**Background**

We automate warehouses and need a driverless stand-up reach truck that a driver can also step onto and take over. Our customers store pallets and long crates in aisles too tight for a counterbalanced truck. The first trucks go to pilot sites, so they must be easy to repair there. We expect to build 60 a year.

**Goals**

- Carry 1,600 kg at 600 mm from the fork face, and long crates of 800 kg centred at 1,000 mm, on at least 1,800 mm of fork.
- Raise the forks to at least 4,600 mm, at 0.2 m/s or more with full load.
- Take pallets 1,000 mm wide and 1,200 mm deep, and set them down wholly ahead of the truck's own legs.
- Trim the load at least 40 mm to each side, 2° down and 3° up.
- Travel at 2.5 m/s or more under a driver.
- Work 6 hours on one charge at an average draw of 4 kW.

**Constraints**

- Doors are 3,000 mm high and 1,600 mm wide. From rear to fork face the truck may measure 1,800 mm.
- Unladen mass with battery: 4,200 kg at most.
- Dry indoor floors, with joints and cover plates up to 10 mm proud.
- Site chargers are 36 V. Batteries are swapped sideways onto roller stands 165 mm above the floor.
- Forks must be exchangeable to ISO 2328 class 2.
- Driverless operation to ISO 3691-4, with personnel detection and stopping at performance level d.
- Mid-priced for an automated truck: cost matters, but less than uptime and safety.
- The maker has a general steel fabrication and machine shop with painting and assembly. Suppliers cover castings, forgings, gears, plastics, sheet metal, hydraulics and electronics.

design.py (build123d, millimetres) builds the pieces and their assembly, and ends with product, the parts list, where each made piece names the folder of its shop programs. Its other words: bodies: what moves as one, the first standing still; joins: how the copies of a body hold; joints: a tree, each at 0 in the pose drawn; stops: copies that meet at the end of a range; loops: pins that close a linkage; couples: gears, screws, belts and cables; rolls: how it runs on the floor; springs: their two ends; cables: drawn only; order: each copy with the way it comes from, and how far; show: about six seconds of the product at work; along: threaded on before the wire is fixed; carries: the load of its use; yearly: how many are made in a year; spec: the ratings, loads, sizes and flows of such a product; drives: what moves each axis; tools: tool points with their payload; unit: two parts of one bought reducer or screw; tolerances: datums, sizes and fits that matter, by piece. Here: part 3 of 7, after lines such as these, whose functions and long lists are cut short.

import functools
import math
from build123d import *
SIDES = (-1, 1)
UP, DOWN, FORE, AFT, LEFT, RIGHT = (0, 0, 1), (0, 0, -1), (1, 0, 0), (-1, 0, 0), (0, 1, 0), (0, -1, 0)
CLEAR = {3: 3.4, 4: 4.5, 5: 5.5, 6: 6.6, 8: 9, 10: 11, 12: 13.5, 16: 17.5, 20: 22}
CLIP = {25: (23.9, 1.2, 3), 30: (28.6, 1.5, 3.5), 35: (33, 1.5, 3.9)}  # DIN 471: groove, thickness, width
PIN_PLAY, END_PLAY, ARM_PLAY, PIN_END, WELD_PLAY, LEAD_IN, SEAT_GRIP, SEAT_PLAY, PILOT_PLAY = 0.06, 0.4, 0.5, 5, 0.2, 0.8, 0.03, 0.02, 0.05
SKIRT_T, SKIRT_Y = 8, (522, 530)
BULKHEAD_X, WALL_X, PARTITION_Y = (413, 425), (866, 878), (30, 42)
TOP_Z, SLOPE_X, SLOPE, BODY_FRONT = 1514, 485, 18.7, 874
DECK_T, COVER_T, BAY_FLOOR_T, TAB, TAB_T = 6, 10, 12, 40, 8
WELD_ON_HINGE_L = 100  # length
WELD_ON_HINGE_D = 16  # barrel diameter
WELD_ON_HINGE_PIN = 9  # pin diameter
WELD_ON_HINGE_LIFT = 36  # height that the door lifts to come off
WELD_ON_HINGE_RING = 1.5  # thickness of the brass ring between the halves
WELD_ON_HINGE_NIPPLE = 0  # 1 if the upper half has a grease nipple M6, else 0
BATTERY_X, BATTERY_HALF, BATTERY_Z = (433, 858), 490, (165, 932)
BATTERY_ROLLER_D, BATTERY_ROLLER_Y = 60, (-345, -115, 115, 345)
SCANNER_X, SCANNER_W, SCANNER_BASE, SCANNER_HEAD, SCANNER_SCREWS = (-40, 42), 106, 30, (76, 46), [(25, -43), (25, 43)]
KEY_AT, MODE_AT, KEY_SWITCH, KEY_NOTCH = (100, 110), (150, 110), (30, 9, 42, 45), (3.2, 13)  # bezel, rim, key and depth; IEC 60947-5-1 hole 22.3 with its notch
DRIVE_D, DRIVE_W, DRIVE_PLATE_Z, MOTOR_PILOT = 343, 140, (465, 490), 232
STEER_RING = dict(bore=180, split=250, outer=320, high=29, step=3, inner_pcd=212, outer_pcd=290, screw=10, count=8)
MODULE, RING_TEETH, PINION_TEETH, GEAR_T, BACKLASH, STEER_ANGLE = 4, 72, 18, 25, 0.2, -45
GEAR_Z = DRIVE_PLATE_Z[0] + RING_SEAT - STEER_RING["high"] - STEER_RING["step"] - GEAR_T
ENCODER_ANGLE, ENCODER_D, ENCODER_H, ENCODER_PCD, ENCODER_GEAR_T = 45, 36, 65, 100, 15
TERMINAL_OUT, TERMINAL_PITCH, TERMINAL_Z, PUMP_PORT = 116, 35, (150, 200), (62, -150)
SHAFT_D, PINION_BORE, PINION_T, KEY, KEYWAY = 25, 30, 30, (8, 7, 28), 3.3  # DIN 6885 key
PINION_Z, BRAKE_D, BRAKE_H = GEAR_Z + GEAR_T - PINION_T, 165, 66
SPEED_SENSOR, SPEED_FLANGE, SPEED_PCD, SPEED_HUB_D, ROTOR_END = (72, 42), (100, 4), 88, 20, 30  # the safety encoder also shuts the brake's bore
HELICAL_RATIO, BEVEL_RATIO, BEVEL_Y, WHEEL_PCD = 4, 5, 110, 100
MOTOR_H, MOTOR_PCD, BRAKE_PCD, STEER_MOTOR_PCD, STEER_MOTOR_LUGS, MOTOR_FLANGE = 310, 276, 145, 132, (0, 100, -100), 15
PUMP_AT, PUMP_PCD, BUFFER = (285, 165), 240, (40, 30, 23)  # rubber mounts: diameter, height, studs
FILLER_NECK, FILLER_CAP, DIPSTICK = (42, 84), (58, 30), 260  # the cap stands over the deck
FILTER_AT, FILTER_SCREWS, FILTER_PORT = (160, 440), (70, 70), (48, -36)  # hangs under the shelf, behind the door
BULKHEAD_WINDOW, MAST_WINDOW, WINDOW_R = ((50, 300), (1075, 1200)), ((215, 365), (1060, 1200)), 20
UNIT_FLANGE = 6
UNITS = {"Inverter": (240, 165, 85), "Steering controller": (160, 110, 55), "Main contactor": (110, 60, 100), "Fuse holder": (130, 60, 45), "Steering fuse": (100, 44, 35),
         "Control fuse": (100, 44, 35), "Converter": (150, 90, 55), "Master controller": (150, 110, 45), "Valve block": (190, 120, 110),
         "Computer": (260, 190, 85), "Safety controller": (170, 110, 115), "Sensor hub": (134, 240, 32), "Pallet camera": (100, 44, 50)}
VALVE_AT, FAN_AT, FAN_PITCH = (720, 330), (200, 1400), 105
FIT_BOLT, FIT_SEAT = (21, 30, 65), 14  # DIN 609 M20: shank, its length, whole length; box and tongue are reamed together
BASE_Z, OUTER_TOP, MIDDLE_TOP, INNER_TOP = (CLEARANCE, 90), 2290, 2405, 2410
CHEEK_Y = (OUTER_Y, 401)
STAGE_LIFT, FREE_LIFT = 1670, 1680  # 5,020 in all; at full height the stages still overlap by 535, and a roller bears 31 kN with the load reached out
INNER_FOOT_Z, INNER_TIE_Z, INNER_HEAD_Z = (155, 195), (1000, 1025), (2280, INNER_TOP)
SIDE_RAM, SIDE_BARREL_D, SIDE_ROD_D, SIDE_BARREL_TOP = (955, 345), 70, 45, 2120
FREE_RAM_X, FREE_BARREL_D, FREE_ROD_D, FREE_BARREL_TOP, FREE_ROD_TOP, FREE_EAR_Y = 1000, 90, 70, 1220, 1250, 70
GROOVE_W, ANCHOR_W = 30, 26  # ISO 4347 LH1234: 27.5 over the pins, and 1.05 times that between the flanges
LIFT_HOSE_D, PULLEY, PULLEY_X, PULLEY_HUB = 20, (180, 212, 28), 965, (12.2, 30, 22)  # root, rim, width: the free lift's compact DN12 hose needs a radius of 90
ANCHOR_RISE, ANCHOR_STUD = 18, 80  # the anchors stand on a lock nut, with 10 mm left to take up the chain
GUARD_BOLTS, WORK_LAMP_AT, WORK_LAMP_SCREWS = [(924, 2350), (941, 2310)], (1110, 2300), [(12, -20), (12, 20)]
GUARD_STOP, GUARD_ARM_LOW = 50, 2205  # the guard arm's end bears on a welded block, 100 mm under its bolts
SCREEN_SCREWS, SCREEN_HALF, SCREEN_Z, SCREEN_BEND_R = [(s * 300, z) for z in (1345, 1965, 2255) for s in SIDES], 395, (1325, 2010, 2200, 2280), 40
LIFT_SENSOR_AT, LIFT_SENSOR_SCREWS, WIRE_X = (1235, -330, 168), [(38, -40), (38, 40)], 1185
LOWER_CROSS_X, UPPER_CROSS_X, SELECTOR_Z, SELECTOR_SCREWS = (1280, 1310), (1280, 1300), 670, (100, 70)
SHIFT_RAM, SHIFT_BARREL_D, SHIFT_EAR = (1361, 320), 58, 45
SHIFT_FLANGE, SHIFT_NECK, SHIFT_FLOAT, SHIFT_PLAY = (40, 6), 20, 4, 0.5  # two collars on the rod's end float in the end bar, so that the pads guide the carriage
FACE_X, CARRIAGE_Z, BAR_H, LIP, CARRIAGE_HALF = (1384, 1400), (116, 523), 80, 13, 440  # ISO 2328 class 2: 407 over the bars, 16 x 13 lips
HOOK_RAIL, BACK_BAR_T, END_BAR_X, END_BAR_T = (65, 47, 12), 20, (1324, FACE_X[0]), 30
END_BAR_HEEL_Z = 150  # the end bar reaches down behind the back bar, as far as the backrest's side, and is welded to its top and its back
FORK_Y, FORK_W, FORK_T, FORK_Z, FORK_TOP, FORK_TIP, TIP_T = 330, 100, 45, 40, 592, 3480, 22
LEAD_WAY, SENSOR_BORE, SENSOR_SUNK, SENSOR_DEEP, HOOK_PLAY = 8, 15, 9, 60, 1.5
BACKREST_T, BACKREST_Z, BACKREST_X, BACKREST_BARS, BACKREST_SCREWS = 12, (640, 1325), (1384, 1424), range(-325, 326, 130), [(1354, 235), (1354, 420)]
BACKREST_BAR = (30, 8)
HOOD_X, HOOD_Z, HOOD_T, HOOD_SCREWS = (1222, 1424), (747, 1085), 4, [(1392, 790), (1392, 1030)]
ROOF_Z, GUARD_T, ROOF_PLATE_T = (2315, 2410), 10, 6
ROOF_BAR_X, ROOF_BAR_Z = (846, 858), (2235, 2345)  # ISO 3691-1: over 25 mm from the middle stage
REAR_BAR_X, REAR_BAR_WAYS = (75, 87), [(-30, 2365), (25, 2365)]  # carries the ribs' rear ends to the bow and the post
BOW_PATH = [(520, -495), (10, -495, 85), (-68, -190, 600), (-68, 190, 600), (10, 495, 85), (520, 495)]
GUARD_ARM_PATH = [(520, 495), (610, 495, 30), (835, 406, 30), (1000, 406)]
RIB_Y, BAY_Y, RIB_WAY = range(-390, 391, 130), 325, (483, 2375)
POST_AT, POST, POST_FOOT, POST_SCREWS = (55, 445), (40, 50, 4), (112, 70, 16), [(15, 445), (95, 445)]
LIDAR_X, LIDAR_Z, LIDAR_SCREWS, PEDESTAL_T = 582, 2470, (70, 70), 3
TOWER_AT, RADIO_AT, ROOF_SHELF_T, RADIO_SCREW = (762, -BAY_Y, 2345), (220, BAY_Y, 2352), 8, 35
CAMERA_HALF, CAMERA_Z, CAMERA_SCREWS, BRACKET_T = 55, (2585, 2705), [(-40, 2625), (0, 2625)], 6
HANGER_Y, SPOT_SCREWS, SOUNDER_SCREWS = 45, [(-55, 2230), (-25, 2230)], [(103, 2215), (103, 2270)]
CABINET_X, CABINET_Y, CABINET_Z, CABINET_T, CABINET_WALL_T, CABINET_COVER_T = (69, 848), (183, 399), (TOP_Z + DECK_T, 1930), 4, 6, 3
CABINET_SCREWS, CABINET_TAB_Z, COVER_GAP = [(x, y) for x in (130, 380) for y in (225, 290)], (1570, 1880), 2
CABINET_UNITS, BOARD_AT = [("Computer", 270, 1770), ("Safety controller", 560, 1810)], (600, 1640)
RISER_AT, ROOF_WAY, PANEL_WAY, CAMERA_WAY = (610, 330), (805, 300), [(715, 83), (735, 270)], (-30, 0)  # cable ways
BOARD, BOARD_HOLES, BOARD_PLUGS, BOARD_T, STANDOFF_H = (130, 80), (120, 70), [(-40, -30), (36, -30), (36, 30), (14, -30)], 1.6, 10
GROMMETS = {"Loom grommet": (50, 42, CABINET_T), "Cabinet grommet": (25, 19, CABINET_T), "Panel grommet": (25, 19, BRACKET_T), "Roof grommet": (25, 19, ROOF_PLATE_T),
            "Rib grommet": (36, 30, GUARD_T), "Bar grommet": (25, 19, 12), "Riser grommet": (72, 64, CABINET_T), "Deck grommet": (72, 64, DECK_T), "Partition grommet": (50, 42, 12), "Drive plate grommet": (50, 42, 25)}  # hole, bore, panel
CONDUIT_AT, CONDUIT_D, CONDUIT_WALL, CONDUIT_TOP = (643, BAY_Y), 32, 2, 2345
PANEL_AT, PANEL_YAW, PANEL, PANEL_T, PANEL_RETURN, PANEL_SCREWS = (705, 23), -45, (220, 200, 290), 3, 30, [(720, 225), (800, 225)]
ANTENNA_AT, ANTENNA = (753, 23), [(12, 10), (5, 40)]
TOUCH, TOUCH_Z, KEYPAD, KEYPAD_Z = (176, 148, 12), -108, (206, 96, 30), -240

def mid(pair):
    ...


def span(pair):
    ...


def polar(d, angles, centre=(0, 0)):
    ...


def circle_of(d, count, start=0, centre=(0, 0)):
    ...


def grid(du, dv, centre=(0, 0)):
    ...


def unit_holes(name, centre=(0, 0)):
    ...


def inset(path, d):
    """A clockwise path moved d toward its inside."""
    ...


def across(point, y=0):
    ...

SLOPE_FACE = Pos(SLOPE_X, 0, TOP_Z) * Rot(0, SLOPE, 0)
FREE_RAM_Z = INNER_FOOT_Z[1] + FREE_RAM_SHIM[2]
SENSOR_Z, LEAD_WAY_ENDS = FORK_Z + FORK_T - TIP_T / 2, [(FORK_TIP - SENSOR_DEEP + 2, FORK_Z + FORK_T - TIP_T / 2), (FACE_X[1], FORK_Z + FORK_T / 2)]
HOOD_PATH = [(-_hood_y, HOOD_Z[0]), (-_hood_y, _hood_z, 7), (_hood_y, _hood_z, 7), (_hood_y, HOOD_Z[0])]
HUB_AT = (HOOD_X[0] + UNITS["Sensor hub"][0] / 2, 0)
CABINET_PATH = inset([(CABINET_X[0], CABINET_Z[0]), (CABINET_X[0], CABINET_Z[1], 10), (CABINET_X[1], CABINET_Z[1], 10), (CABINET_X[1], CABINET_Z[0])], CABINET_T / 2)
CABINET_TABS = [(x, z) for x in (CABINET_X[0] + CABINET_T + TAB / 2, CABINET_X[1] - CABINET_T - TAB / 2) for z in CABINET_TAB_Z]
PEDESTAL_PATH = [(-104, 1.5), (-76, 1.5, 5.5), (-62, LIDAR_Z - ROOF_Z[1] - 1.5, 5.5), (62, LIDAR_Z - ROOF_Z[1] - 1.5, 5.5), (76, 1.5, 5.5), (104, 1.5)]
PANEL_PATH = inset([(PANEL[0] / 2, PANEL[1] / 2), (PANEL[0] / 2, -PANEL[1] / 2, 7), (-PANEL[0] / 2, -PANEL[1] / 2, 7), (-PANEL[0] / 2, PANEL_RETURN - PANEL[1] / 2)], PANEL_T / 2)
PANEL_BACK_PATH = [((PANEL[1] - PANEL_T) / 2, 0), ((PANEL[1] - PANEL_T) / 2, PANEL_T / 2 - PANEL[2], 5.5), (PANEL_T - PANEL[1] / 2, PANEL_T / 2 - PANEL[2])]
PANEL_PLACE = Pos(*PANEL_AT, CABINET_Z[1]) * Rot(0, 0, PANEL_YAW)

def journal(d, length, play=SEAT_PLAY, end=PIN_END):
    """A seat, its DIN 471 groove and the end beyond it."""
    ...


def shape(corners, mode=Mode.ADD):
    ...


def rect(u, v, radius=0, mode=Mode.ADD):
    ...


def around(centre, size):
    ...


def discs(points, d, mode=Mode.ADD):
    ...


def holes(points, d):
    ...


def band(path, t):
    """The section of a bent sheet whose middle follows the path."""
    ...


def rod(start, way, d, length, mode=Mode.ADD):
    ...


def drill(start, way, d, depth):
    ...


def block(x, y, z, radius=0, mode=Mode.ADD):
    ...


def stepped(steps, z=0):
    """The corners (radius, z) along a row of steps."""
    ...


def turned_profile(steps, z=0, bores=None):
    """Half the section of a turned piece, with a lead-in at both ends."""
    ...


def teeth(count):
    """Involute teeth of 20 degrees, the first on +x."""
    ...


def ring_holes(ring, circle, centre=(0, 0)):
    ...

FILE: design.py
def make_fork():
    """A forged fork to ISO 2330 with ISO 2328 class 2 hooks, as sold with a sensor's seat in the tip and a closed way for its lead."""
    back, face, top, hook = FACE_X[1], FACE_X[1] + FORK_T, FORK_Z + FORK_T, FACE_X[0] - HOOK_PLAY
    low, high = CARRIAGE_Z[0] - HOOK_PLAY, CARRIAGE_Z[1]
    tip, heel = (Vector(across(p)) for p in LEAD_WAY_ENDS)
    with BuildPart() as part:
        with BuildSketch(Plane.XZ):
            shape([(back, FORK_Z, 40), (2600, FORK_Z), (FORK_TIP, top - TIP_T), (FORK_TIP, top), (face, top, 18), (face, FORK_TOP, 15), (hook - 22, FORK_TOP, 12),
                   (hook - 22, high - LIP + HOOK_PLAY), (hook, high - LIP + HOOK_PLAY), (hook, high), (back, high), (back, low), (hook, low), (hook, low + LIP), (hook - 18, low + LIP), (hook - 18, low - 22, 8), (back, low - 22)])
        extrude(amount=FORK_W / 2, both=True)
        drill((FORK_TIP, 0, SENSOR_Z), AFT, SENSOR_BORE, SENSOR_SUNK)  # the lens lies behind the steel
        drill((FORK_TIP, 0, SENSOR_Z), AFT, 12, SENSOR_DEEP)
        drill(tip, tuple((heel - tip).normalized()), LEAD_WAY, (heel - tip).length)  # on the neutral axis at the heel
        drill((mid(FACE_X), 0, FORK_TOP), DOWN, 20, 30)
        drill((mid(FACE_X), 0, FORK_TOP), DOWN, 15.5, FORK_TOP - high)
    return part.part


def make_backrest_side(side):
    with BuildPart() as part:
        with BuildSketch(Plane.XZ):
            shape([(END_BAR_X[0], END_BAR_HEEL_Z, 8), (BACKREST_X[1], END_BAR_HEEL_Z, 8), (BACKREST_X[1], BACKREST_Z[1], 6), (1358, BACKREST_Z[1], 6), (1358, 690, 40), (END_BAR_X[0], 560, 40)])
            holes(BACKREST_SCREWS, CLEAR[12])
            if side > 0:
                holes([SHIFT_RAM], SHIFT_FLANGE[0] + 2 * SHIFT_FLOAT)
            holes(HOOD_SCREWS, 8)
        extrude(amount=BACKREST_T / 2, both=True)
    return part.part


def make_backrest_rail():
    with BuildPart() as part:
        with BuildSketch(Plane.XZ):
            Rectangle(span(BACKREST_X), BACKREST_T)
        extrude(amount=CARRIAGE_HALF, both=True)
    return part.part


def make_backrest_bar():
    with BuildPart() as part:
        with BuildSketch():
            Rectangle(*BACKREST_BAR)
        extrude(amount=span(BACKREST_Z) - 2 * BACKREST_T - 10)
    return part.part


def make_hood():
    with BuildPart() as part:
        with BuildSketch(Plane.YZ.offset(HOOD_X[0])):
            band(HOOD_PATH, HOOD_T)
        extrude(amount=span(HOOD_X))
        with BuildSketch(Plane.XZ):
            rect((1356, HOOD_X[1] + 10), (HOOD_Z[1] - 18, HOOD_Z[1] + 10))
            rect((1261, 1289), (862, 950), 8)
            discs(HOOD_SCREWS, CLEAR[8])
        extrude(amount=SKIRT_Y[1], both=True, mode=Mode.SUBTRACT)
        drill((*HUB_AT, HOOD_Z[1]), DOWN, 70, HOOD_T)
        for p in unit_holes("Sensor hub", HUB_AT):
            drill((*p, HOOD_Z[1]), DOWN, CLEAR[6], HOOD_T)
    return part.part


# ================================================================ Overhead guard
def make_guard_bow():
    with BuildPart() as part:
        with BuildSketch():
            band(BOW_PATH, GUARD_T)
        extrude(amount=span(ROOF_Z))
    return part.part


def make_left_guard_arm():
    a, b = (Vector(p[:2]) for p in GUARD_ARM_PATH[1:3])
    with BuildPart() as part:
        with BuildSketch():
            band(GUARD_ARM_PATH, GUARD_T)
        extrude(amount=ROOF_Z[1])
        with BuildSketch(Plane(a, x_dir=b - a, z_dir=(b - a).cross(Vector(UP)))):
            shape([(-200, ROOF_Z[1]), (30, ROOF_Z[1], 60), (172, 2338, 60), (232, 2382), (500, 2382), (500, GUARD_ARM_LOW), (230, GUARD_ARM_LOW), (20, ROOF_Z[0], 40), (-200, ROOF_Z[0])])
        extrude(amount=200, both=True, mode=Mode.INTERSECT)
        for x, z in GUARD_BOLTS:
            drill((x, CHEEK_Y[1], z), LEFT, CLEAR[16], GUARD_T)
    return part.part


def make_right_guard_arm():
    with BuildPart() as part:
        add(mirror(make_left_guard_arm(), Plane.XZ, mode=Mode.PRIVATE))
    return part.part


def make_roof_plate():
    edge = inset(BOW_PATH, GUARD_T / 2)
    with BuildPart() as part:
        with BuildSketch():
            shape(edge)
            rect((REAR_BAR_X[0], ROOF_BAR_X[1]), around(0, 2 * SKIRT_Y[1]), mode=Mode.SUBTRACT)
            holes([CAMERA_WAY], GROMMETS["Roof grommet"][0])
        extrude(amount=-ROOF_PLATE_T)
    return part.part


def make_roof_rib():
    with BuildPart() as part:
        with BuildSketch(Plane.XZ):
            shape([(REAR_BAR_X[1], ROOF_Z[1]), (REAR_BAR_X[1], 2345), (640, 2345, 100), (790, 2285, 100), (ROOF_BAR_X[0], 2285), (ROOF_BAR_X[0], 2340), (790, 2345, 50), (LIDAR_X + 108, ROOF_Z[1])])
            holes([RIB_WAY], GROMMETS["Rib grommet"][0])
        extrude(amount=GUARD_T / 2, both=True)
    return part.part


def make_roof_bar():
    with BuildPart() as part:
        with BuildSketch(Plane.YZ):
            rect(around(0, 2 * CHEEK_Y[1]), ROOF_BAR_Z)
            holes(SCREEN_SCREWS[4:], 6)
        extrude(amount=span(ROOF_BAR_X))
    return part.part


def make_rear_roof_bar():
    with BuildPart() as part:
        with BuildSketch(Plane.YZ):
            rect(around(0, 2 * BOW_PATH[-1][1] - GUARD_T), ROOF_Z)
            holes(REAR_BAR_WAYS, GROMMETS["Bar grommet"][0])
        extrude(amount=span(REAR_BAR_X))
    return part.part


def make_roof_shelf():
    with BuildPart() as part:
        with BuildSketch():
            Rectangle(60, RIB_Y.step - GUARD_T)
            holes([(0, 0)], 16)
            holes([(0, s * RADIO_SCREW) for s in SIDES], CLEAR[6])
        extrude(amount=ROOF_SHELF_T)
    return part.part


def make_guard_post():
    w, h, wall = POST
    with BuildPart() as part:
        with BuildSketch():
            RectangleRounded(w, h, 2 * wall)
            RectangleRounded(w - 2 * wall, h - 2 * wall, wall, mode=Mode.SUBTRACT)
        extrude(amount=ROOF_Z[1] - ROOF_PLATE_T - TOP_Z - POST_FOOT[2])
    return part.part


def make_post_foot():
    with BuildPart() as part:
        with BuildSketch():
            rect(around(POST_AT[0], POST_FOOT[0]), around(POST_AT[1], POST_FOOT[1]), 8)
            holes(POST_SCREWS, CLEAR[12])
            holes([POST_AT], 14)
        extrude(amount=POST_FOOT[2])
    return part.part


def make_pedestal():
    with BuildPart() as part:
        with BuildSketch(Plane.XZ):
            band(PEDESTAL_PATH, PEDESTAL_T)
        extrude(amount=RIB_Y.step / 2 + GUARD_T / 2, both=True)
        with BuildSketch(Plane.XY.offset(LIDAR_Z - ROOF_Z[1])):
            discs(grid(*LIDAR_SCREWS), CLEAR[6])
            Circle(12)
        extrude(amount=-PEDESTAL_T, mode=Mode.SUBTRACT)
    return part.part


def make_camera_cheek():
    with BuildPart() as part:
        with BuildSketch(Plane.XZ):
            shape([(-60, ROOF_Z[1]), (25, ROOF_Z[1]), (18, 2650, 15), (-60, 2650, 15)])
            holes(CAMERA_SCREWS, CLEAR[6])
        extrude(amount=BRACKET_T / 2, both=True)
    return part.part


def make_lamp_hanger():
    with BuildPart() as part:
        with BuildSketch(Plane.XZ):
            top = ROOF_Z[1] - ROOF_PLATE_T
            shape([(20, top), (REAR_BAR_X[0], top), (REAR_BAR_X[0], ROOF_Z[0]), (145, ROOF_Z[0], 10), (145, 2195, 10), (65, 2195, 10), (65, 2290, 8), (42, 2290, 8), (36, 2228, 15), (0, 2212), (-72, 2212, 8), (-72, 2248, 8), (14, 2248, 8)])
            holes(SPOT_SCREWS + SOUNDER_SCREWS, CLEAR[6])
        extrude(amount=-BRACKET_T)
    return part.part


# ================================================================ Control cabinet and touch panel
def on_slope(u):
    return tuple((SLOPE_FACE * Pos(u, 0, DECK_T + 2)).position)[::2]


def cabinet_outline():
    drop = on_slope(215)
    return [(CABINET_X[0], CABINET_Z[0]), (SLOPE_X + 5, CABINET_Z[0]), drop, (CABINET_X[1], drop[1], 6), (CABINET_X[1], CABINET_Z[1], 10), (CABINET_X[0], CABINET_Z[1], 10)]


def make_cabinet_hood():
    with BuildPart() as part:
        with BuildSketch(Plane.XZ.offset(-CABINET_Y[1])):
            band(CABINET_PATH, CABINET_T)
        extrude(amount=span(CABINET_Y))
        drill((*CONDUIT_AT, CABINET_Z[1]), DOWN, CONDUIT_D - 2 * CONDUIT_WALL, CABINET_T)
        for p in PANEL_SCREWS:
            drill((*p, CABINET_Z[1]), DOWN, CLEAR[8], CABINET_T)
        drill((*PANEL_WAY[1], CABINET_Z[1]), DOWN, GROMMETS["Cabinet grommet"][0], CABINET_T)
        drill((*ROOF_WAY, CABINET_Z[1]), DOWN, GROMMETS["Loom grommet"][0], CABINET_T)
        with BuildSketch(Plane.YZ.offset(CABINET_X[0])):  # vents
            with Locations((mid(CABINET_Y), 1720)), GridLocations(0, 24, 1, 8):
                SlotOverall(130, 6)
        extrude(amount=span(CABINET_X), mode=Mode.SUBTRACT)
    return part.part


def make_cabinet_wall():
    with BuildPart() as part:
        with BuildSketch(Plane.XZ):
            shape(cabinet_outline())
            holes([p for name, *centre in CABINET_UNITS for p in unit_holes(name, centre)], 6)
            holes(grid(*BOARD_HOLES, BOARD_AT), 3)
        extrude(amount=-CABINET_WALL_T)
    return part.part


def make_cabinet_floor():
    with BuildPart() as part:
        with BuildSketch():
            rect((CABINET_X[0] + CABINET_T, CABINET_X[1] - CABINET_T), CABINET_Y)
            holes(CABINET_SCREWS, CLEAR[6])
            holes([RISER_AT], GROMMETS["Riser grommet"][0])
        extrude(amount=CABINET_T)
    return part.part


def make_cabinet_cover():
    """Slides out aft, between the deck and the touch panel's arm."""
    with BuildPart() as part:
        with BuildSketch(Plane.XZ):
            rect(CABINET_X, (CABINET_Z[0] + COVER_GAP, CABINET_Z[1] - COVER_GAP), 8)
            holes(CABINET_TABS, CLEAR[6])
        extrude(amount=CABINET_COVER_T)
    return part.part


def make_cabinet_valance():
    start, drop = on_slope(35), on_slope(215)
    with BuildPart() as part:
        with BuildSketch(Plane.XZ):
            shape([(start[0], CABINET_Z[0]), start, drop, (CABINET_X[1], drop[1], 6), (CABINET_X[1], CABINET_Z[0])])
        extrude(amount=-CABINET_COVER_T)
    return part.part


def make_conduit():
    with BuildPart() as part:
        with BuildSketch():
            Circle(CONDUIT_D / 2)
            holes([(0, 0)], CONDUIT_D - 2 * CONDUIT_WALL)
        extrude(amount=CONDUIT_TOP - CABINET_Z[1])
    return part.part


def face_screws(size, z):
    return grid(size[0] - 14, size[1] - 14, (0, z))


def make_panel_shell():
    with BuildPart() as part:
        with BuildSketch():
            band(PANEL_PATH, PANEL_T)
        extrude(amount=-PANEL[2])
        with BuildSketch(Plane.XZ):
            discs(face_screws(TOUCH, TOUCH_Z) + face_screws(KEYPAD, KEYPAD_Z), 3)
            discs([(0, TOUCH_Z), (0, KEYPAD_Z)], 40)
        extrude(amount=PANEL[1], mode=Mode.SUBTRACT)
    return part.part


def make_panel_side():
    with BuildPart() as part:
        with BuildSketch(Plane.YZ):
            rect((PANEL_RETURN - PANEL[1] / 2, PANEL[1] / 2), (-PANEL[2], 0))
        extrude(amount=PANEL_T)
    return part.part


def make_panel_back():
    with BuildPart() as part:
        with BuildSketch(Plane.YZ):
            band(PANEL_BACK_PATH, PANEL_T)
        extrude(amount=PANEL[0] / 2 - PANEL_T, both=True)
        with BuildSketch(Plane.XY.offset(-PANEL[2])):
            rect(around(0, PANEL[0] + 2), (-PANEL[1], 8 - PANEL[1] / 2))
        extrude(amount=PANEL_T, mode=Mode.SUBTRACT)
    return part.part


def make_panel_top():
    corner = lambda a, b: tuple((PANEL_PLACE * Pos(a * (PANEL[0] / 2 + 4), b * (PANEL[1] / 2 + 4), 0)).position)[:2]
    (x0, y), (x1, _) = PANEL_SCREWS
    with BuildPart() as part:
        with BuildSketch():
            shape([(*corner(-1, -1), 8), (*corner(1, -1), 8), (*corner(1, 1), 8), (x1 + 20, y + 20, 8), (x0 - 20, y + 20, 8), corner(-1, 1)])
            holes(PANEL_SCREWS, CLEAR[8])
            holes(PANEL_WAY[:1], GROMMETS["Panel grommet"][0])
            holes([ANTENNA_AT], 6)
        extrude(amount=BRACKET_T)
    return part.part


def make_interface_board():
    """Drives the valve coils and lamps from the CAN bus"""
    with BuildPart() as part:
        with BuildSketch():
            Rectangle(*BOARD)
            holes(grid(*BOARD_HOLES), 3.2)
        extrude(amount=BOARD_T)
    return part.part


# ================================================================ Standard parts
# Screws go in with medium-strength thread lock.
CAP_HEAD = {3: (5.5, 2.5), 4: (7, 3), 6: (10, 5), 8: (13, 6), 10: (16, 8), 12: (18, 10), 16: (24, 14)}  # diameter, key
WELD_NUTS = {"Panel weld nut": (8, 14, 6.5), "Hub weld nut": (6, 11, 5)}  # thread, across flats, height
HEX_HEAD = {12: (18, 7.5), 16: (24, 10), 20: (30, 12.5)}  # across flats, height
SCREWS = {"Battery roller screw": "ISO4762 M10x25", "Battery stop bolt": "ISO4017 M16x40", "Floor screw": "ISO7380 M6x16", "Door screw": "ISO7380 M6x12",
          "Deck screw": "ISO7380 M6x16", "Cover screw": "ISO7380 M6x20", "Steering ring screw": "ISO4762 M10x35", "Gear unit screw": "ISO4762 M10x60",
          "Wheel screw": "ISO4762 M12x35", "Motor screw": "ISO4762 M10x35", "Brake screw": "ISO4762 M8x80", "Steering motor screw": "ISO4762 M8x35",
          "Caster ring screw": "ISO4762 M8x25", "Caster disc screw": "ISO4762 M8x25", "Spring bolt": "ISO4017 M16x60",
          "Tank screw": "ISO4762 M8x20", "Filter screw": "ISO4762 M6x16", "Heat sink screw": "ISO4762 M8x20", "Console unit screw": "ISO4762 M6x16",
          "Fan screw": "ISO4762 M4x50", "Connector screw": "ISO4762 M6x16", "Scanner screw": "ISO4762 M6x16", "Pedal screw": "ISO4762 M6x12",
          "Pulley screw": "ISO7380 M12x40", "Ram foot bolt": "ISO4017 M12x45", "Ram head bolt": "ISO4017 M16x50", "Middle foot screw": "ISO10642 M10x30",
          "Free ram screw": "ISO4762 M12x35", "Screen screw": "ISO7380 M6x20", "Lift sensor screw": "ISO4762 M6x16", "Rear top screw": "ISO4762 M10x35",
          "Centre cap screw": "ISO7380 M8x20", "Arm tie screw": "ISO4762 M16x55", "Selector screw": "ISO4762 M8x35", "Pad screw": "ISO10642 M6x16",
          "Shift ram screw": "ISO4762 M10x35", "Shift rod screw": "ISO4762 M12x65", "Keeper screw": "ISO4762 M10x35", "Backrest screw": "ISO4762 M12x35",
          "Hood screw": "ISO7380 M8x16", "Hub screw": "ISO4762 M6x16", "Pallet camera screw": "ISO4762 M6x16", "Guard bolt": "ISO4017 M16x30",
          "Post screw": "ISO4762 M12x35", "Lidar screw": "ISO4762 M6x12", "Roof unit screw": "ISO4762 M6x16", "Cabinet screw": "ISO4762 M6x10",
          "Cabinet unit screw": "ISO4762 M6x12", "Cabinet cover screw": "ISO7380 M6x12", "Board screw": "ISO4762 M3x6", "Panel screw": "ISO4762 M8x20",
          "Touch screen screw": "ISO4762 M3x16", "Keypad screw": "ISO4762 M3x16", "Wheel cover screw": "ISO7380 M6x16", "Carriage stop screw": "ISO4017 M12x35",
          "Work lamp screw": "ISO4762 M6x20", "Encoder screw": "ISO4762 M8x20", "Safety encoder screw": "ISO4762 M4x12"}


def screw_size(name):
    standard, size = SCREWS[name].split(" M")
    return (standard, *map(int, size.split("x")))


@functools.cache
def make_screw(standard, d, length):
    with BuildPart() as part:
        with BuildSketch(Plane.XZ):
            shank = [(0, -length), (d / 2 - 0.1 * d, -length), (d / 2, 0.1 * d - length)]
            if standard == "ISO4762":
                shape([*shank, (d / 2, 0), (CAP_HEAD[d][0] / 2, 0), (CAP_HEAD[d][0] / 2, d, 0.1 * d), (0, d)])
            elif standard == "ISO7380":
                shape([*shank, (d / 2, 0), (0.875 * d, 0), (0.875 * d, 0.1 * d), (0.68 * d, 0.4 * d, 0.5 * d), (0.38 * d, 0.55 * d), (0, 0.55 * d)])
            elif standard == "ISO10642":
                shape([*shank, (d / 2, -0.62 * d), (1.12 * d, 0), (0, 0)])
            else:
                shape([*shank, (d / 2, 0), (0, 0)])
        revolve(axis=Axis.Z)
        top = {"ISO4762": d, "ISO7380": 0.55 * d}.get(standard, 0)
        with BuildSketch(Plane.XY.offset(top)):
            RegularPolygon((HEX_HEAD[d][0] if standard == "ISO4017" else CAP_HEAD[d][1] - (standard != "ISO4762")) / 2, 6, major_radius=False)
        if standard == "ISO4017":
            extrude(amount=HEX_HEAD[d][1])
        else:
            extrude(amount=-0.55 * d if standard == "ISO4762" else -0.35 * d, mode=Mode.SUBTRACT)
    return part.part


def make_fit_bolt():
    d, plain, length = FIT_BOLT
    with BuildPart() as part:
        add(make_screw("ISO4017", 20, length))
        rod((0, 0, 0), DOWN, d, plain)
    return part.part


def make_nut(d, flats, high):
    with BuildPart() as part:
        with BuildSketch():
            RegularPolygon(flats / 2, 6, major_radius=False)
            holes([(0, 0)], d)
        extrude(amount=high)
    return part.part


def make_ring(bore, outside, length):
    with BuildPart() as part:
        with BuildSketch():
            Circle(outside / 2)
            holes([(0, 0)], bore)
        extrude(amount=length)
    return part.part

@functools.cache
def make_circlip(d):
    groove, thick, width = CLIP[d]
    lugs = [(s * 4.2, -math.sqrt((groove / 2 + width * 0.7) ** 2 - 4.2 ** 2)) for s in SIDES]
    with BuildPart() as part:
        with BuildSketch():
            Circle(groove / 2 + width)
            discs(lugs, 4.6)
            holes([(0, 0)], groove)
            holes(lugs, 2)
            rect((-2, 2), (-d, 0), mode=Mode.SUBTRACT)
        extrude(amount=thick)
    return part.part


def make_key():
    w, h, length = KEY
    with BuildPart() as part:
        with BuildSketch(Plane.YZ.offset(PINION_BORE / 2 - 4)):
            SlotOverall(length, w, rotation=90)
        extrude(amount=h)
    return part.part


def make_set_screw(d, length, dog_d=0, dog_l=0):
    with BuildPart() as part:
        rod((0, 0, 0), DOWN, d, length - dog_l)
        if dog_l:
            rod((0, 0, -length), UP, dog_d, dog_l)
        with BuildSketch():
            RegularPolygon(d / 4, 6, major_radius=False)
        extrude(amount=-d / 2, mode=Mode.SUBTRACT)
    return part.part


GREASE_NIPPLE_D = 6  # thread, major diameter
GREASE_NIPPLE_DEEP = 5.5  # length of the thread
GREASE_NIPPLE_AF = 7  # hexagon, across flats
GREASE_NIPPLE_BODY = 3  # height of the hexagon
GREASE_NIPPLE_ANGLE = 0  # the head's lean from the thread's axis
GREASE_NIPPLE_Z = 3  # height at which the head's axis leaves the thread's
GREASE_NIPPLE_OUT = 0  # along the head's axis to its foot
GREASE_NIPPLE_HEAD = 6.5  # diameter of the head's bead, which the coupler grips


def make_grease_nipple_nipple():
    lean = math.radians(GREASE_NIPPLE_ANGLE)
    along = (math.sin(lean), 0, math.cos(lean))
    with BuildPart() as nipple:
        Cylinder(GREASE_NIPPLE_D / 2, GREASE_NIPPLE_DEEP, align=(Align.CENTER, Align.CENTER, Align.MAX))
        chamfer(nipple.edges().group_by(Axis.Z)[0], 0.6)
        with BuildSketch():
            RegularPolygon(GREASE_NIPPLE_AF / 2, 6, major_radius=False, rotation=30)  # a flat faces +x
        extrude(amount=GREASE_NIPPLE_BODY)
        with BuildSketch(Plane(origin=(0, 0, GREASE_NIPPLE_Z), x_dir=(along[2], 0, -along[0]), z_dir=(0, -1, 0))):  # half the head
            f = GREASE_NIPPLE_OUT
            Polygon((0, 0), (3, 0), (3, f), (2.45, f + 1.4), (2.45, f + 2.8), (GREASE_NIPPLE_HEAD / 2, f + 3.8), (GREASE_NIPPLE_HEAD / 2, f + 4.9), (1.6, f + 7.5), (0, f + 7.5), align=None)
        revolve(axis=Axis((0, 0, GREASE_NIPPLE_Z), along))
        with Locations(Plane(origin=(0, 0, GREASE_NIPPLE_Z), x_dir=(along[2], 0, -along[0]), z_dir=along).offset(GREASE_NIPPLE_OUT + 7.5)):
            Cylinder(1, 1, mode=Mode.SUBTRACT)
            with Locations((0, 0, -0.9)):
                Sphere(0.9)  # the ball that closes it
        with Locations((0, 0, -GREASE_NIPPLE_DEEP)):
            Cylinder(1.25, GREASE_NIPPLE_DEEP + GREASE_NIPPLE_Z, align=(Align.CENTER, Align.CENTER, Align.MIN), mode=Mode.SUBTRACT)
    return nipple.part


def weld_on_hinge_helper(side):
    """Half a barrel with its rounded end; side -1 is the lower half."""
    long = (WELD_ON_HINGE_L - WELD_ON_HINGE_RING) / 2
    with BuildPart() as half:
        with Locations(Location((0, side * (WELD_ON_HINGE_L - long) / 2, WELD_ON_HINGE_D / 2), (90, 0, 0))):
            Cylinder(WELD_ON_HINGE_D / 2, long)
        fillet(half.edges().filter_by(GeomType.CIRCLE).sort_by(lambda e: side * e.center().Y)[-1], WELD_ON_HINGE_D * 0.36)
    return half.part


def make_weld_on_hinge_lower_half():
    with BuildPart() as half:
        add(weld_on_hinge_helper(-1))
        with Locations(Location((0, (WELD_ON_HINGE_LIFT - WELD_ON_HINGE_RING) / 2, WELD_ON_HINGE_D / 2), (90, 0, 0))):
            Cylinder(WELD_ON_HINGE_PIN / 2, WELD_ON_HINGE_LIFT + WELD_ON_HINGE_RING)
        chamfer(half.edges().filter_by(GeomType.CIRCLE).sort_by(Axis.Y)[-1], WELD_ON_HINGE_PIN * 0.15)
    return half.part


def make_weld_on_hinge_upper_half():
    with BuildPart() as half:
        add(weld_on_hinge_helper(1))
        with Locations(Location((0, WELD_ON_HINGE_LIFT / 2, WELD_ON_HINGE_D / 2), (90, 0, 0))):
            Cylinder(WELD_ON_HINGE_PIN / 2 + 0.1, WELD_ON_HINGE_LIFT + 2, mode=Mode.SUBTRACT)
        if WELD_ON_HINGE_NIPPLE:
            with Locations((0, WELD_ON_HINGE_L / 4, WELD_ON_HINGE_D - 0.5)):
                Cylinder(3.8, 3.5, align=(Align.CENTER, Align.CENTER, Align.MIN))
                Cylinder(2.2, 8, align=(Align.CENTER, Align.CENTER, Align.MIN))
                with Locations((0, 0, 7)):
                    Cylinder(3.2, 2.5, align=(Align.CENTER, Align.CENTER, Align.MIN))
                Cylinder(1, 20, mode=Mode.SUBTRACT)  # the grease's way to the pin
    return half.part


def make_weld_on_hinge_ring():
    with BuildPart() as ring:
        with Locations(Location((0, 0, WELD_ON_HINGE_D / 2), (90, 0, 0))):
            Cylinder(WELD_ON_HINGE_D / 2, WELD_ON_HINGE_RING - 0.04)
            Cylinder(WELD_ON_HINGE_PIN / 2 + 0.1, WELD_ON_HINGE_RING, mode=Mode.SUBTRACT)
    return ring.part


def make_inner_race(bore, split, z):
    with BuildPart() as part:
        with BuildSketch(Plane.XZ):
            r, m = split / 2, mid(z)
            shape([(bore / 2, z[0]), (r, z[0]), (r, m - 4), (r + 3, m), (r, m + 4), (r, z[1]), (bore / 2, z[1])])
        revolve(axis=Axis.Z)
    return part.part


def make_outer_race(split, outside, z, groove, edge=1.0, dish=0):
    """The ring or wheel that turns on an inner race; dish: the depth of a wheel's two sunk faces."""
    with BuildPart() as part:
        with BuildSketch(Plane.XZ):
            r, rim = split / 2 + 0.1, outside / 2
            sunk = lambda level, way: [(r + 10, level), (r + 14, level + way * dish), (rim - 26, level + way * dish), (rim - 22, level)] if dish else []
            shape([(r, z[0]), *sunk(z[0], 1), (rim, z[0], edge), (rim, z[1], edge), *sunk(z[1], -1)[::-1], (r, z[1]), (r, groove + 4.1), (r + 3.05, groove), (r, groove - 4.1)])
        revolve(axis=Axis.Z)
    return part.part


def make_slewing_inner(ring):
    top, d = ring["high"], ring["screw"]
    with BuildPart() as part:
        add(make_inner_race(ring["bore"], ring["split"], (0, top)))
        for p in ring_holes(ring, "inner_pcd"):
            drill((*p, top), DOWN, CLEAR[d], top)
            drill((*p, top), DOWN, CAP_HEAD[d][0] + 1.5, d + 1)
    return part.part


def make_slewing_outer(ring):
    low, d = ring["step"], ring["screw"]
    with BuildPart() as part:
        add(make_outer_race(ring["split"], ring["outer"] - PILOT_PLAY, (low, low + ring["high"]), ring["high"] / 2))
        for p in ring_holes(ring, "outer_pcd"):
            drill((*p, low), UP, CLEAR[d], ring["high"])
            drill((*p, low), UP, CAP_HEAD[d][0] + 1.5, d + 1)
    return part.part


# ================================================================ Bought drive units
AXLE_Z = DRIVE_D / 2


def make_gear_case():
    with BuildPart() as part:
        rod((0, 0, 348), UP, 260, GEAR_Z - 348)
        rod((0, BEVEL_Y, 348), UP, 192, 46)
        rod((0, 0, GEAR_Z), UP, STEER_RING["bore"] - PILOT_PLAY, 40)
        block((-62, 62), (78, 150), (AXLE_Z, 350), 10)
        rod((0, 76, AXLE_Z), LEFT, 216, 76)
        rod((0, 62, AXLE_Z), LEFT, 140, 14)
        drill((0, BEVEL_Y, 355), UP, 179, 28)
        drill((0, 0, 355), UP, 44.2, 100)
        drill((0, BEVEL_Y, 236), UP, 32.2, 120)
        drill((0, BEVEL_Y, 236), UP, 42, 40)
        drill((0, 82, AXLE_Z), LEFT, 196, 50)
        drill((0, 60, AXLE_Z), LEFT, 60.2, 86)
        for p in ring_holes(STEER_RING, "inner_pcd"):
            drill((*p, GEAR_Z), DOWN, 10, 21)
    return part.part


def make_gear_input():
    with BuildPart() as part:
        rod((0, 0, 355.5), UP, 44, 94.5)
        drill((0, 0, 450), DOWN, SHAFT_D, 40)
    return part.part


def make_bevel_shaft():
    with BuildPart() as part:
        with BuildSketch(Plane.XZ):
            wheel = BEVEL_Y - 22.3
            shape([(0, 240), (15, 240), (19, 266), (16, 270), (16, 355.5), (wheel, 355.5), (wheel, 382.5), (0, 382.5)])
        revolve(axis=Axis.Z)
    return part.part


def make_gear_output():
    with BuildPart() as part:
        with BuildSketch(Plane.XZ):
            shape([(0, 22), (30, 22), (30, 40), (68, 40), (68, 61.5), (30, 61.5), (30, 82.5), (95, 82.5), (95, 90.4), (69, 94.4), (66, 90), (30, 90), (30, 145), (0, 145)])
        revolve(axis=Axis.Z)
        for p in circle_of(WHEEL_PCD, 5):
            drill((*p, 40), UP, 12, 21.5)
    return part.part


def make_drive_wheel():
    with BuildPart() as part:
        with BuildSketch(Plane.XZ):
            w = DRIVE_W / 2
            shape([(30.05, 22), (112, 22, 10), (118, -w), (AXLE_Z, -w, 10), (AXLE_Z, w, 10), (118, w), (112, 40, 10), (30.05, 40)])
        revolve(axis=Axis.Z)
        for p in circle_of(WHEEL_PCD, 5):
            drill((*p, 22), UP, CLEAR[12], 18)
    return part.part


def make_stator(pump=False):
    """The frame of an upright AC motor, up to its vented end shield."""
    lugs, top = circle_of(PUMP_PCD, 4, 45) if pump else circle_of(MOTOR_PCD, 4), MOTOR_H - 70
    with BuildPart() as part:
        with BuildSketch():
            if pump:
                RectangleRounded(204, 204, 20)
            else:
                Circle(125)
                for a in (0, 90):
                    SlotCenterToCenter(MOTOR_PCD, 30, rotation=a)
            holes(lugs, CLEAR[8 if pump else 10])
        extrude(amount=MOTOR_FLANGE)
        rod((0, 0, MOTOR_FLANGE), UP, 190, top - MOTOR_FLANGE)
        for p in circle_of(197, 4, 22):
            rod((*p, MOTOR_FLANGE), UP, 8, top - MOTOR_FLANGE)
        block(*((-55, 55), (75, 128))[::1 if pump else -1], TERMINAL_Z, 3)
        if not pump:
            rod((0, 0, 0), DOWN, MOTOR_PILOT - PILOT_PLAY, 8)
            drill((0, 0, 30), UP, 121, top)
            drill((0, 0, -8), UP, SHAFT_D + 0.1, 40)
    return part.part


def make_end_shield():
    with BuildPart() as part:
        rod((0, 0, MOTOR_H - 70), UP, 206, 70)
        chamfer(part.edges().sort_by(Axis.Z)[-1], 4)
        with BuildSketch(Plane.XY.offset(MOTOR_H - 56)), PolarLocations(100, 20):
            Rectangle(26, 15)
        extrude(amount=42, mode=Mode.SUBTRACT)
        drill((0, 0, MOTOR_H), DOWN, SHAFT_D + 0.1, 70)
        for p in circle_of(BRAKE_PCD, 3):
            drill((*p, MOTOR_H), DOWN, 8, 20)
    return part.part


def make_rotor():
    with BuildPart() as part:
        rod((0, 0, -80), UP, SHAFT_D, 80 + MOTOR_H + ROTOR_END)
        drill((0, 0, MOTOR_H + ROTOR_END), DOWN, 8, 19)
        rod((0, 0, 45), UP, 120, MOTOR_H - 125)
        rod((0, 0, 30.3), UP, 40, MOTOR_H - 100.6)
    return part.part


def make_brake_magnet():
    with BuildPart() as part:
        rod((0, 0, 0), UP, BRAKE_D, BRAKE_H)
        drill((0, 0, 0), UP, 126, 12)
        drill((0, 0, 0), UP, 44, BRAKE_H)
        for p in circle_of(BRAKE_PCD, 3):
            drill((*p, 0), UP, CLEAR[8], BRAKE_H)
        for p in circle_of(SPEED_PCD, 2, 90):
            drill((*p, BRAKE_H), DOWN, 4, 12)
    return part.part


def make_brake_disc():
    with BuildPart() as part:
        rod((0, 0, 0.3), UP, 124, 11.4)
        rod((0, 0, 0.3), UP, 43.6, 28)
        drill((0, 0, 0), UP, SHAFT_D, 30)
    return part.part


def make_safety_encoder():
    """Stands on the brake; its hub is screwed into the motor's shaft."""
    with BuildPart() as part:
        with BuildSketch():
            Circle(SPEED_FLANGE[0] / 2)
            holes(circle_of(SPEED_PCD, 2, 90), CLEAR[4])
        extrude(amount=SPEED_FLANGE[1])
        rod((0, 0, 0), UP, *SPEED_SENSOR)
        drill((0, 0, 0), UP, SPEED_HUB_D + 0.2, SPEED_SENSOR[1] - 10)
    return part.part


def make_steering_motor():
    lugs, pilot = polar(STEER_MOTOR_PCD, STEER_MOTOR_LUGS), 60 - PILOT_PLAY
    with BuildPart() as part:
        with BuildSketch():
            Circle(50)
            for p, a in zip(lugs, STEER_MOTOR_LUGS):
                with Locations((p[0] / 2, p[1] / 2)):
                    SlotCenterToCenter(STEER_MOTOR_PCD / 2, 22, rotation=a)
            holes(lugs, CLEAR[8])
        extrude(amount=MOTOR_FLANGE)
        with BuildSketch(Plane.XZ):
            shape([(0, -20), (pilot / 2, -20), *stepped([(pilot, 10), (92, 120), (104, 30), (98, 90), (104, 16), (94, 8), (104, 16), (70, 25)], -5)[1:], (0, 310)])
        revolve(axis=Axis.Z, mode=Mode.ADD)
        with BuildSketch():
            Circle(60)
            Circle(pilot / 2, mode=Mode.SUBTRACT)
        extrude(amount=-20, mode=Mode.SUBTRACT)
        drill((0, 0, -20), UP, 36.1, 60)
    return part.part


def make_steering_output():
    seat = PINION_Z - DRIVE_PLATE_Z[1]
    with BuildPart() as part:
        with BuildSketch(Plane.XZ):
            shape(turned_profile([*journal(PINION_BORE, PINION_T)[::-1], (36, 39.8 - seat - PINION_T)], seat - PIN_END))
        revolve(axis=Axis.Z)
        add(Pos(0, 0, seat + PINION_T / 2) * make_key(), mode=Mode.SUBTRACT)
    return part.part


def make_encoder_body():
    """Stands in the drive plate, on a flange under it."""
    with BuildPart() as part:
        with BuildSketch():
            SlotCenterToCenter(ENCODER_PCD, ENCODER_D - 2, rotation=90)
            holes([(0, s * ENCODER_PCD / 2) for s in SIDES], CLEAR[8])
        extrude(amount=-6)
        rod((0, 0, -20), UP, ENCODER_D - PILOT_PLAY, ENCODER_H + 20)
        drill((0, 0, -20), UP, 10.1, 30)
    return part.part


def make_encoder_pinion():
    low = GEAR_Z + (GEAR_T - ENCODER_GEAR_T) / 2 - DRIVE_PLATE_Z[0]
    with BuildPart() as part:
        with BuildSketch(Plane.XY.offset(low)):
            teeth(PINION_TEETH)
        extrude(amount=ENCODER_GEAR_T)
        rod((0, 0, low), UP, 24, -20.2 - low)
        rod((0, 0, low), UP, 10, 9.8 - low)
    return part.part


def make_gear_pump():
    with BuildPart() as part:
        rod((0, 0, 0), DOWN, 130, 34)
        block((-45, 45), (-45, 45), (-180, -30), 6)
        rod((0, 0, PUMP_PORT[1]), LEFT, 44, PUMP_PORT[0])
        rod((0, 0, PUMP_PORT[1]), AFT, 32, PUMP_PORT[0])
    return part.part


def make_barrel(outside, bore, rod_d, z, room, eye=None, ears=None):
    """A cylinder's barrel along z, with the room that its piston runs in. eye: width of an eye at the origin; ears: (z pair, spread, screw) of a flange."""
    with BuildPart() as part:
        rod((0, 0, z[0]), UP, outside, span(z))
        if eye:
            rod((0, -eye / 2, 0), LEFT, 50, eye)
            block((-16, 16), around(0, min(eye, 40) - 2), (0, z[0] + 1))
            drill((0, -eye, 0), LEFT, 25, 2 * eye)
        if ears:
            with BuildSketch(Plane.XY.offset(ears[0][0])):
                Circle(outside / 2 + 4)
                SlotCenterToCenter(2 * ears[1], 2.5 * ears[2], rotation=90)
                holes([(0, s * ears[1]) for s in SIDES], CLEAR[ears[2]])
            extrude(amount=span(ears[0]))
        drill((0, 0, room[0]), UP, bore, span(room))
        drill((0, 0, room[1]), UP, rod_d + 0.1, z[1] - room[1])
    return part.part


def make_piston_rod(bore, rod_d, piston, top, eye=None, thread=None, spigot=None):
    with BuildPart() as part:
        rod((0, 0, piston[0]), UP, bore - 0.1, span(piston))
        rod((0, 0, piston[1]), UP, rod_d, top - piston[1] - (19 if eye else 0))
        if eye:
            rod((0, -eye / 2, top), LEFT, 50, eye)
            drill((0, -eye, top), LEFT, 25, 2 * eye)
        if thread:
            drill((0, 0, top), DOWN, thread, 2 * thread + 2)
        if spigot:
            rod((0, 0, top), UP, spigot - 0.1, spigot)
    return part.part


def make_side_barrel():
    with BuildPart() as part:
        add(make_barrel(SIDE_BARREL_D, 56, SIDE_ROD_D, (0, SIDE_BARREL_TOP - BASE_Z[1]), (40, 80 + STAGE_LIFT)))
        drill((0, 0, 0), UP, 12, 26)
    return part.part


def make_free_barrel():
    foot = FREE_RAM_Z
    with BuildPart() as part:
        add(make_barrel(FREE_BARREL_D, 80, FREE_ROD_D, (0, FREE_BARREL_TOP - foot), (25, 65 + FREE_LIFT / 2), ears=((INNER_TIE_Z[1] - foot, INNER_TIE_Z[1] - foot + 18), FREE_EAR_Y, 12)))
        rod((0, 0, 0), DOWN, 29.8, 30)
    return part.part


def make_hose_pulley():
    root, rim, wide = PULLEY
    with BuildPart() as part:
        add(make_outer_race(PULLEY_HUB[1], rim, (1, 1 + wide), PULLEY_HUB[2] / 2))
        with BuildSketch(Plane.XZ):
            rect((root / 2, rim), around(1 + wide / 2, LIFT_HOSE_D + 1), LIFT_HOSE_D / 2)
        revolve(axis=Axis.Z, mode=Mode.SUBTRACT)
    return part.part


def make_chain_anchor():
    with BuildPart() as part:
        block(around(0, ANCHOR_W), (-12, 12), (0, 48), 3)
        rod((0, 0, 0), DOWN, 16, ANCHOR_STUD)
        with BuildSketch(Plane.XZ), Locations((0, 40)), GridLocations(8, 0, 3, 1):
            Rectangle(4, 36)
        extrude(amount=12, both=True, mode=Mode.SUBTRACT)
        rod((-ANCHOR_W / 2 - 1, 0, 34), FORE, 7, ANCHOR_W + 2)
    return part.part


# ================================================================ Bought electrics, valves and sensors
def make_unit(name, posts=0):
    """A boxed unit on a flange, with its keyed socket and its power posts or coils."""
    length, width, high = UNITS[name]
    with BuildPart() as part:
        with BuildSketch():
            RectangleRounded(length, width, 5)
            holes(unit_holes(name), CLEAR[6])
        extrude(amount=UNIT_FLANGE)
        block(around(0, length - 32), around(0, width - 2), (1, high - 12), 4)
        block(around(0, length / 4), (4 - width / 2, 20 - width / 2), (high - 13, high))
        for k in range(posts):
            rod(((k - (posts - 1) / 2) * (length - 40) / posts, width / 5, high - 13), UP, min(16, (length - 50) / posts) * (2 if "Valve" in name else 1), 13)
    return part.part


def make_battery_tray():
    high = span(BATTERY_Z)
    with BuildPart() as part:
        with BuildSketch():
            RectangleRounded(span(BATTERY_X), 2 * BATTERY_HALF, 10)
        extrude(amount=high)
        block(around(0, span(BATTERY_X) - 16), around(0, 2 * BATTERY_HALF - 16), (10, high), mode=Mode.SUBTRACT)
        for s in SIDES:
            with BuildSketch(Plane.XZ.offset(s * (BATTERY_HALF - 4))):
                shape([(-110, high), (95, high), (45, high + 62, 50), (-20, high + 62, 80)])
                holes([(12, high + 22)], 30)
            extrude(amount=4, both=True)
    return part.part


def make_battery_cells():
    """Eighteen 2 V cells with their posts, links and filler caps"""
    top, dx, dy = span(BATTERY_Z) - 45, (span(BATTERY_X) - 17) / 3, (2 * BATTERY_HALF - 17) / 6
    with BuildPart() as part:
        block(around(0, 3 * dx), around(0, 6 * dy), (10, top - 12))
        with BuildSketch(Plane.XY.offset(top - 12)), GridLocations(dx, dy, 3, 6):
            Rectangle(dx - 3, dy - 3)
        extrude(amount=12)
        with BuildSketch(Plane.XY.offset(top)):
            with GridLocations(dx, dy, 3, 6):
                Circle(19)
            with GridLocations(dx, dy, 3, 5):
                SlotOverall(96, 26, rotation=90)
            with Locations((-dx / 2, 2.8 * dy), (dx / 2, -2.8 * dy)):
                SlotOverall(dx + 26, 26)
            discs([(-dx, -2.8 * dy), (dx, 2.8 * dy)], 32)
        extrude(amount=24)
    return part.part


def make_battery_roller():
    length = WALL_X[0] - BULKHEAD_X[1]
    with BuildPart() as part:
        rod((0, 0, 0), UP, 22, length)
        rod((0, 0, 5), UP, BATTERY_ROLLER_D, length - 10)
        drill((0, 0, 0), UP, 10, 20)
        drill((0, 0, length), DOWN, 10, 20)
    return part.part


def make_connector():
    with BuildPart() as part:
        block((-45, 66), (-16.5, 16.5), (-35, 35), 3)
        block((0, 6), (-42, 42), (-22, 22))
        for s in SIDES:
            drill((0, s * 32, 0), FORE, CLEAR[6], 6)
    return part.part


def make_bore_circlip(groove, thick, width):
    lugs = polar(groove - 2 * width + 3, (-104, -76))
    with BuildPart() as part:
        with BuildSketch():
            Circle(groove / 2)
            holes([(0, 0)], groove - 2 * width)
            holes(lugs, 2)
            rect((-6, 6), (-groove, 0), mode=Mode.SUBTRACT)
        extrude(amount=thick)
    return part.part


def make_edging(y, z, panel):
    """Edge protector round a window in an upright wall; its flange lies on x = 0."""
    with BuildPart() as part:
        for x, thick, grow, mode in ((0, 2, 3, Mode.ADD), (-panel, panel, 0, Mode.ADD), (-panel - 2, 2, 1, Mode.ADD), (-panel - 2, panel + 4, -3, Mode.SUBTRACT)):
            with BuildSketch(Plane.YZ.offset(x)):
                rect(around(0, span(y) + 2 * grow), around(mid(z), span(z) + 2 * grow), WINDOW_R + grow)
            extrude(amount=thick, mode=mode)
    return part.part


def make_filter():
    """The head, with its two ports, and the spin-on can under it."""
    with BuildPart() as part:
        with BuildSketch():
            RectangleRounded(86, 86, 8)
            holes(grid(*FILTER_SCREWS), CLEAR[6])
        extrude(amount=-8)
        rod((0, 0, -8), DOWN, 76, 52)
        rod((0, 0, -60), DOWN, 76, 140)
        for way in (FORE, RIGHT):
            rod((0, 0, FILTER_PORT[1]), way, 34, FILTER_PORT[0])
    return part.part


def make_buffer():
    d, high, studs = BUFFER
    with BuildPart() as part:
        rod((0, 0, 0), UP, d, high)
        rod((0, 0, -studs), UP, 8, high + 2 * studs)
    return part.part


def make_grommet(hole, bore, panel, lip=1):
    """Its flange lies on z = 0."""
    with BuildPart() as part:
        with BuildSketch(Plane.XZ):
            r = hole / 2
            shape([(bore / 2, 2), (r + 2, 2, 1), (r + 2, 0), (r, 0), (r, -panel), *[(r + lip, -panel)] * (lip > 0), (r - 0.5, -panel - 2), (bore / 2, -panel - 2)])
        revolve(axis=Axis.Z)
    return part.part


def make_fan():
    with BuildPart() as part:
        with BuildSketch():
            RectangleRounded(120, 120, 6)
            holes([(0, 0)], 114)
            holes(grid(FAN_PITCH, FAN_PITCH), CLEAR[4])
            Circle(24)
            with PolarLocations(38, 7):
                Rectangle(42, 3, rotation=15)
        extrude(amount=38)
        for z in (0, 36.5):  # finger guards
            with BuildSketch(Plane.XY.offset(z)):
                for r in (49, 41, 33):
                    Circle(r)
                    Circle(r - 1.5, mode=Mode.SUBTRACT)
            extrude(amount=1.5)
    return part.part


def make_studded(steps, stud, bore=0):
    """A round unit on a threaded stud (diameter, length) that points down."""
    with BuildPart() as part:
        with BuildSketch(Plane.XZ):
            shape(turned_profile([stud, *steps], -stud[1], bore and [(bore, stud[1] + sum(length for _, length in steps))]))
        revolve(axis=Axis.Z)
    return part.part


def make_breather():
    with BuildPart() as part:
        add(make_studded([FILLER_NECK, FILLER_CAP], (33, 12)))
        rod((0, 0, 0), DOWN, 5, DIPSTICK)
    return part.part


def make_tiller():
    with BuildPart() as part:
        add(make_studded([(70, 18), (36, 10), (140, 14)], (22, 20)))
        rod((48, 0, 42), UP, 32, 34)
    return part.part


def make_control_handle():
    with BuildPart() as part:
        add(make_studded([(84, 8), (64, 10), (44, 12), (22, 20)], (22, 24)))
        block((-26, 26), (-55, 55), (48, 92), 18)
    return part.part


def make_stop_head():
    with BuildPart() as part:
        rod((0, 0, 11), UP, 22, 9)
        rod((0, 0, 20), UP, 40, 16)
        fillet(part.edges().sort_by(Axis.Z)[-1], 7)
    return part.part


def make_key_switch():
    """The bezel on its M22 barrel, with the lug that keeps it from turning."""
    bezel, rim, _, _ = KEY_SWITCH
    with BuildPart() as part:
        add(make_studded([(bezel, rim)], (22, 16)))
        block(around(0, KEY_NOTCH[0] - 0.2), (10, KEY_NOTCH[1] - 0.3), (0.8 - DECK_T, 0))
        drill((0, 0, 2), UP, 19.2, rim)
    return part.part


def make_key_lock():
    _, rim, tall, _ = KEY_SWITCH
    with BuildPart() as part:
        rod((0, 0, 2), UP, 19, rim - 1)
        with BuildSketch(Plane.YZ):
            rect(around(0, 8), (rim, tall - 10))
            rect(around(0, 24), (tall - 20, tall), 7)
            holes([(0, tall - 5)], 5)
        extrude(amount=1, both=True)
    return part.part


def make_key_contacts():
    with BuildPart() as part:
        block(around(0, 30), around(0, 34), (-20, -12.5))
        for s in SIDES:
            block(around(s * 10, 9.8), around(0, 40), (-KEY_SWITCH[3], -20))
        drill((0, 0, -16), UP, 22, 4)
    return part.part


def make_pedal():
    with BuildPart() as part:
        with BuildSketch():
            RectangleRounded(172, 112, 8)
            holes([(s * 75, 0) for s in SIDES], CLEAR[6])
        extrude(amount=6)
        block((-62, 62), (-52, 52), (1, 24), 5)
    return part.part


def make_scanner():
    """Its back, with the plug, is on +x; it scans 275 degrees."""
    with BuildPart() as part:
        with BuildSketch():
            rect(SCANNER_X, around(0, SCANNER_W), 8)
        extrude(amount=SCANNER_BASE)
        rod((0, 0, SCANNER_BASE), UP, *SCANNER_HEAD)
        chamfer(part.edges().sort_by(Axis.Z)[-1], 3)
        for p in SCANNER_SCREWS:
            drill((*p, 0), UP, CLEAR[6], 6)
            drill((*p, 6), UP, 11, SCANNER_BASE - 6)
    return part.part


def make_lift_sensor():
    with BuildPart() as part:
        with BuildSketch():
            Rectangle(96, 96)
            holes(LIFT_SENSOR_SCREWS, CLEAR[6])
        extrude(amount=6)
        block((-58, 46), (-30, 30), (0.5, 100), 12)
        rod((0, 0, 54), RIGHT, 58, 48)
        rod((WIRE_X - LIFT_SENSOR_AT[0], 0, 80), UP, 14, 34)
    return part.part


def make_selector():
    with BuildPart() as part:
        block((-55, 0), (-62, 62), (-48, 48), 2)
        for y in (-40, 0, 40):
            rod((-27, y, -47), DOWN, 36, 54)
        for y, z in grid(*SELECTOR_SCREWS):
            drill((0, y, z), AFT, 8, 20)
    return part.part
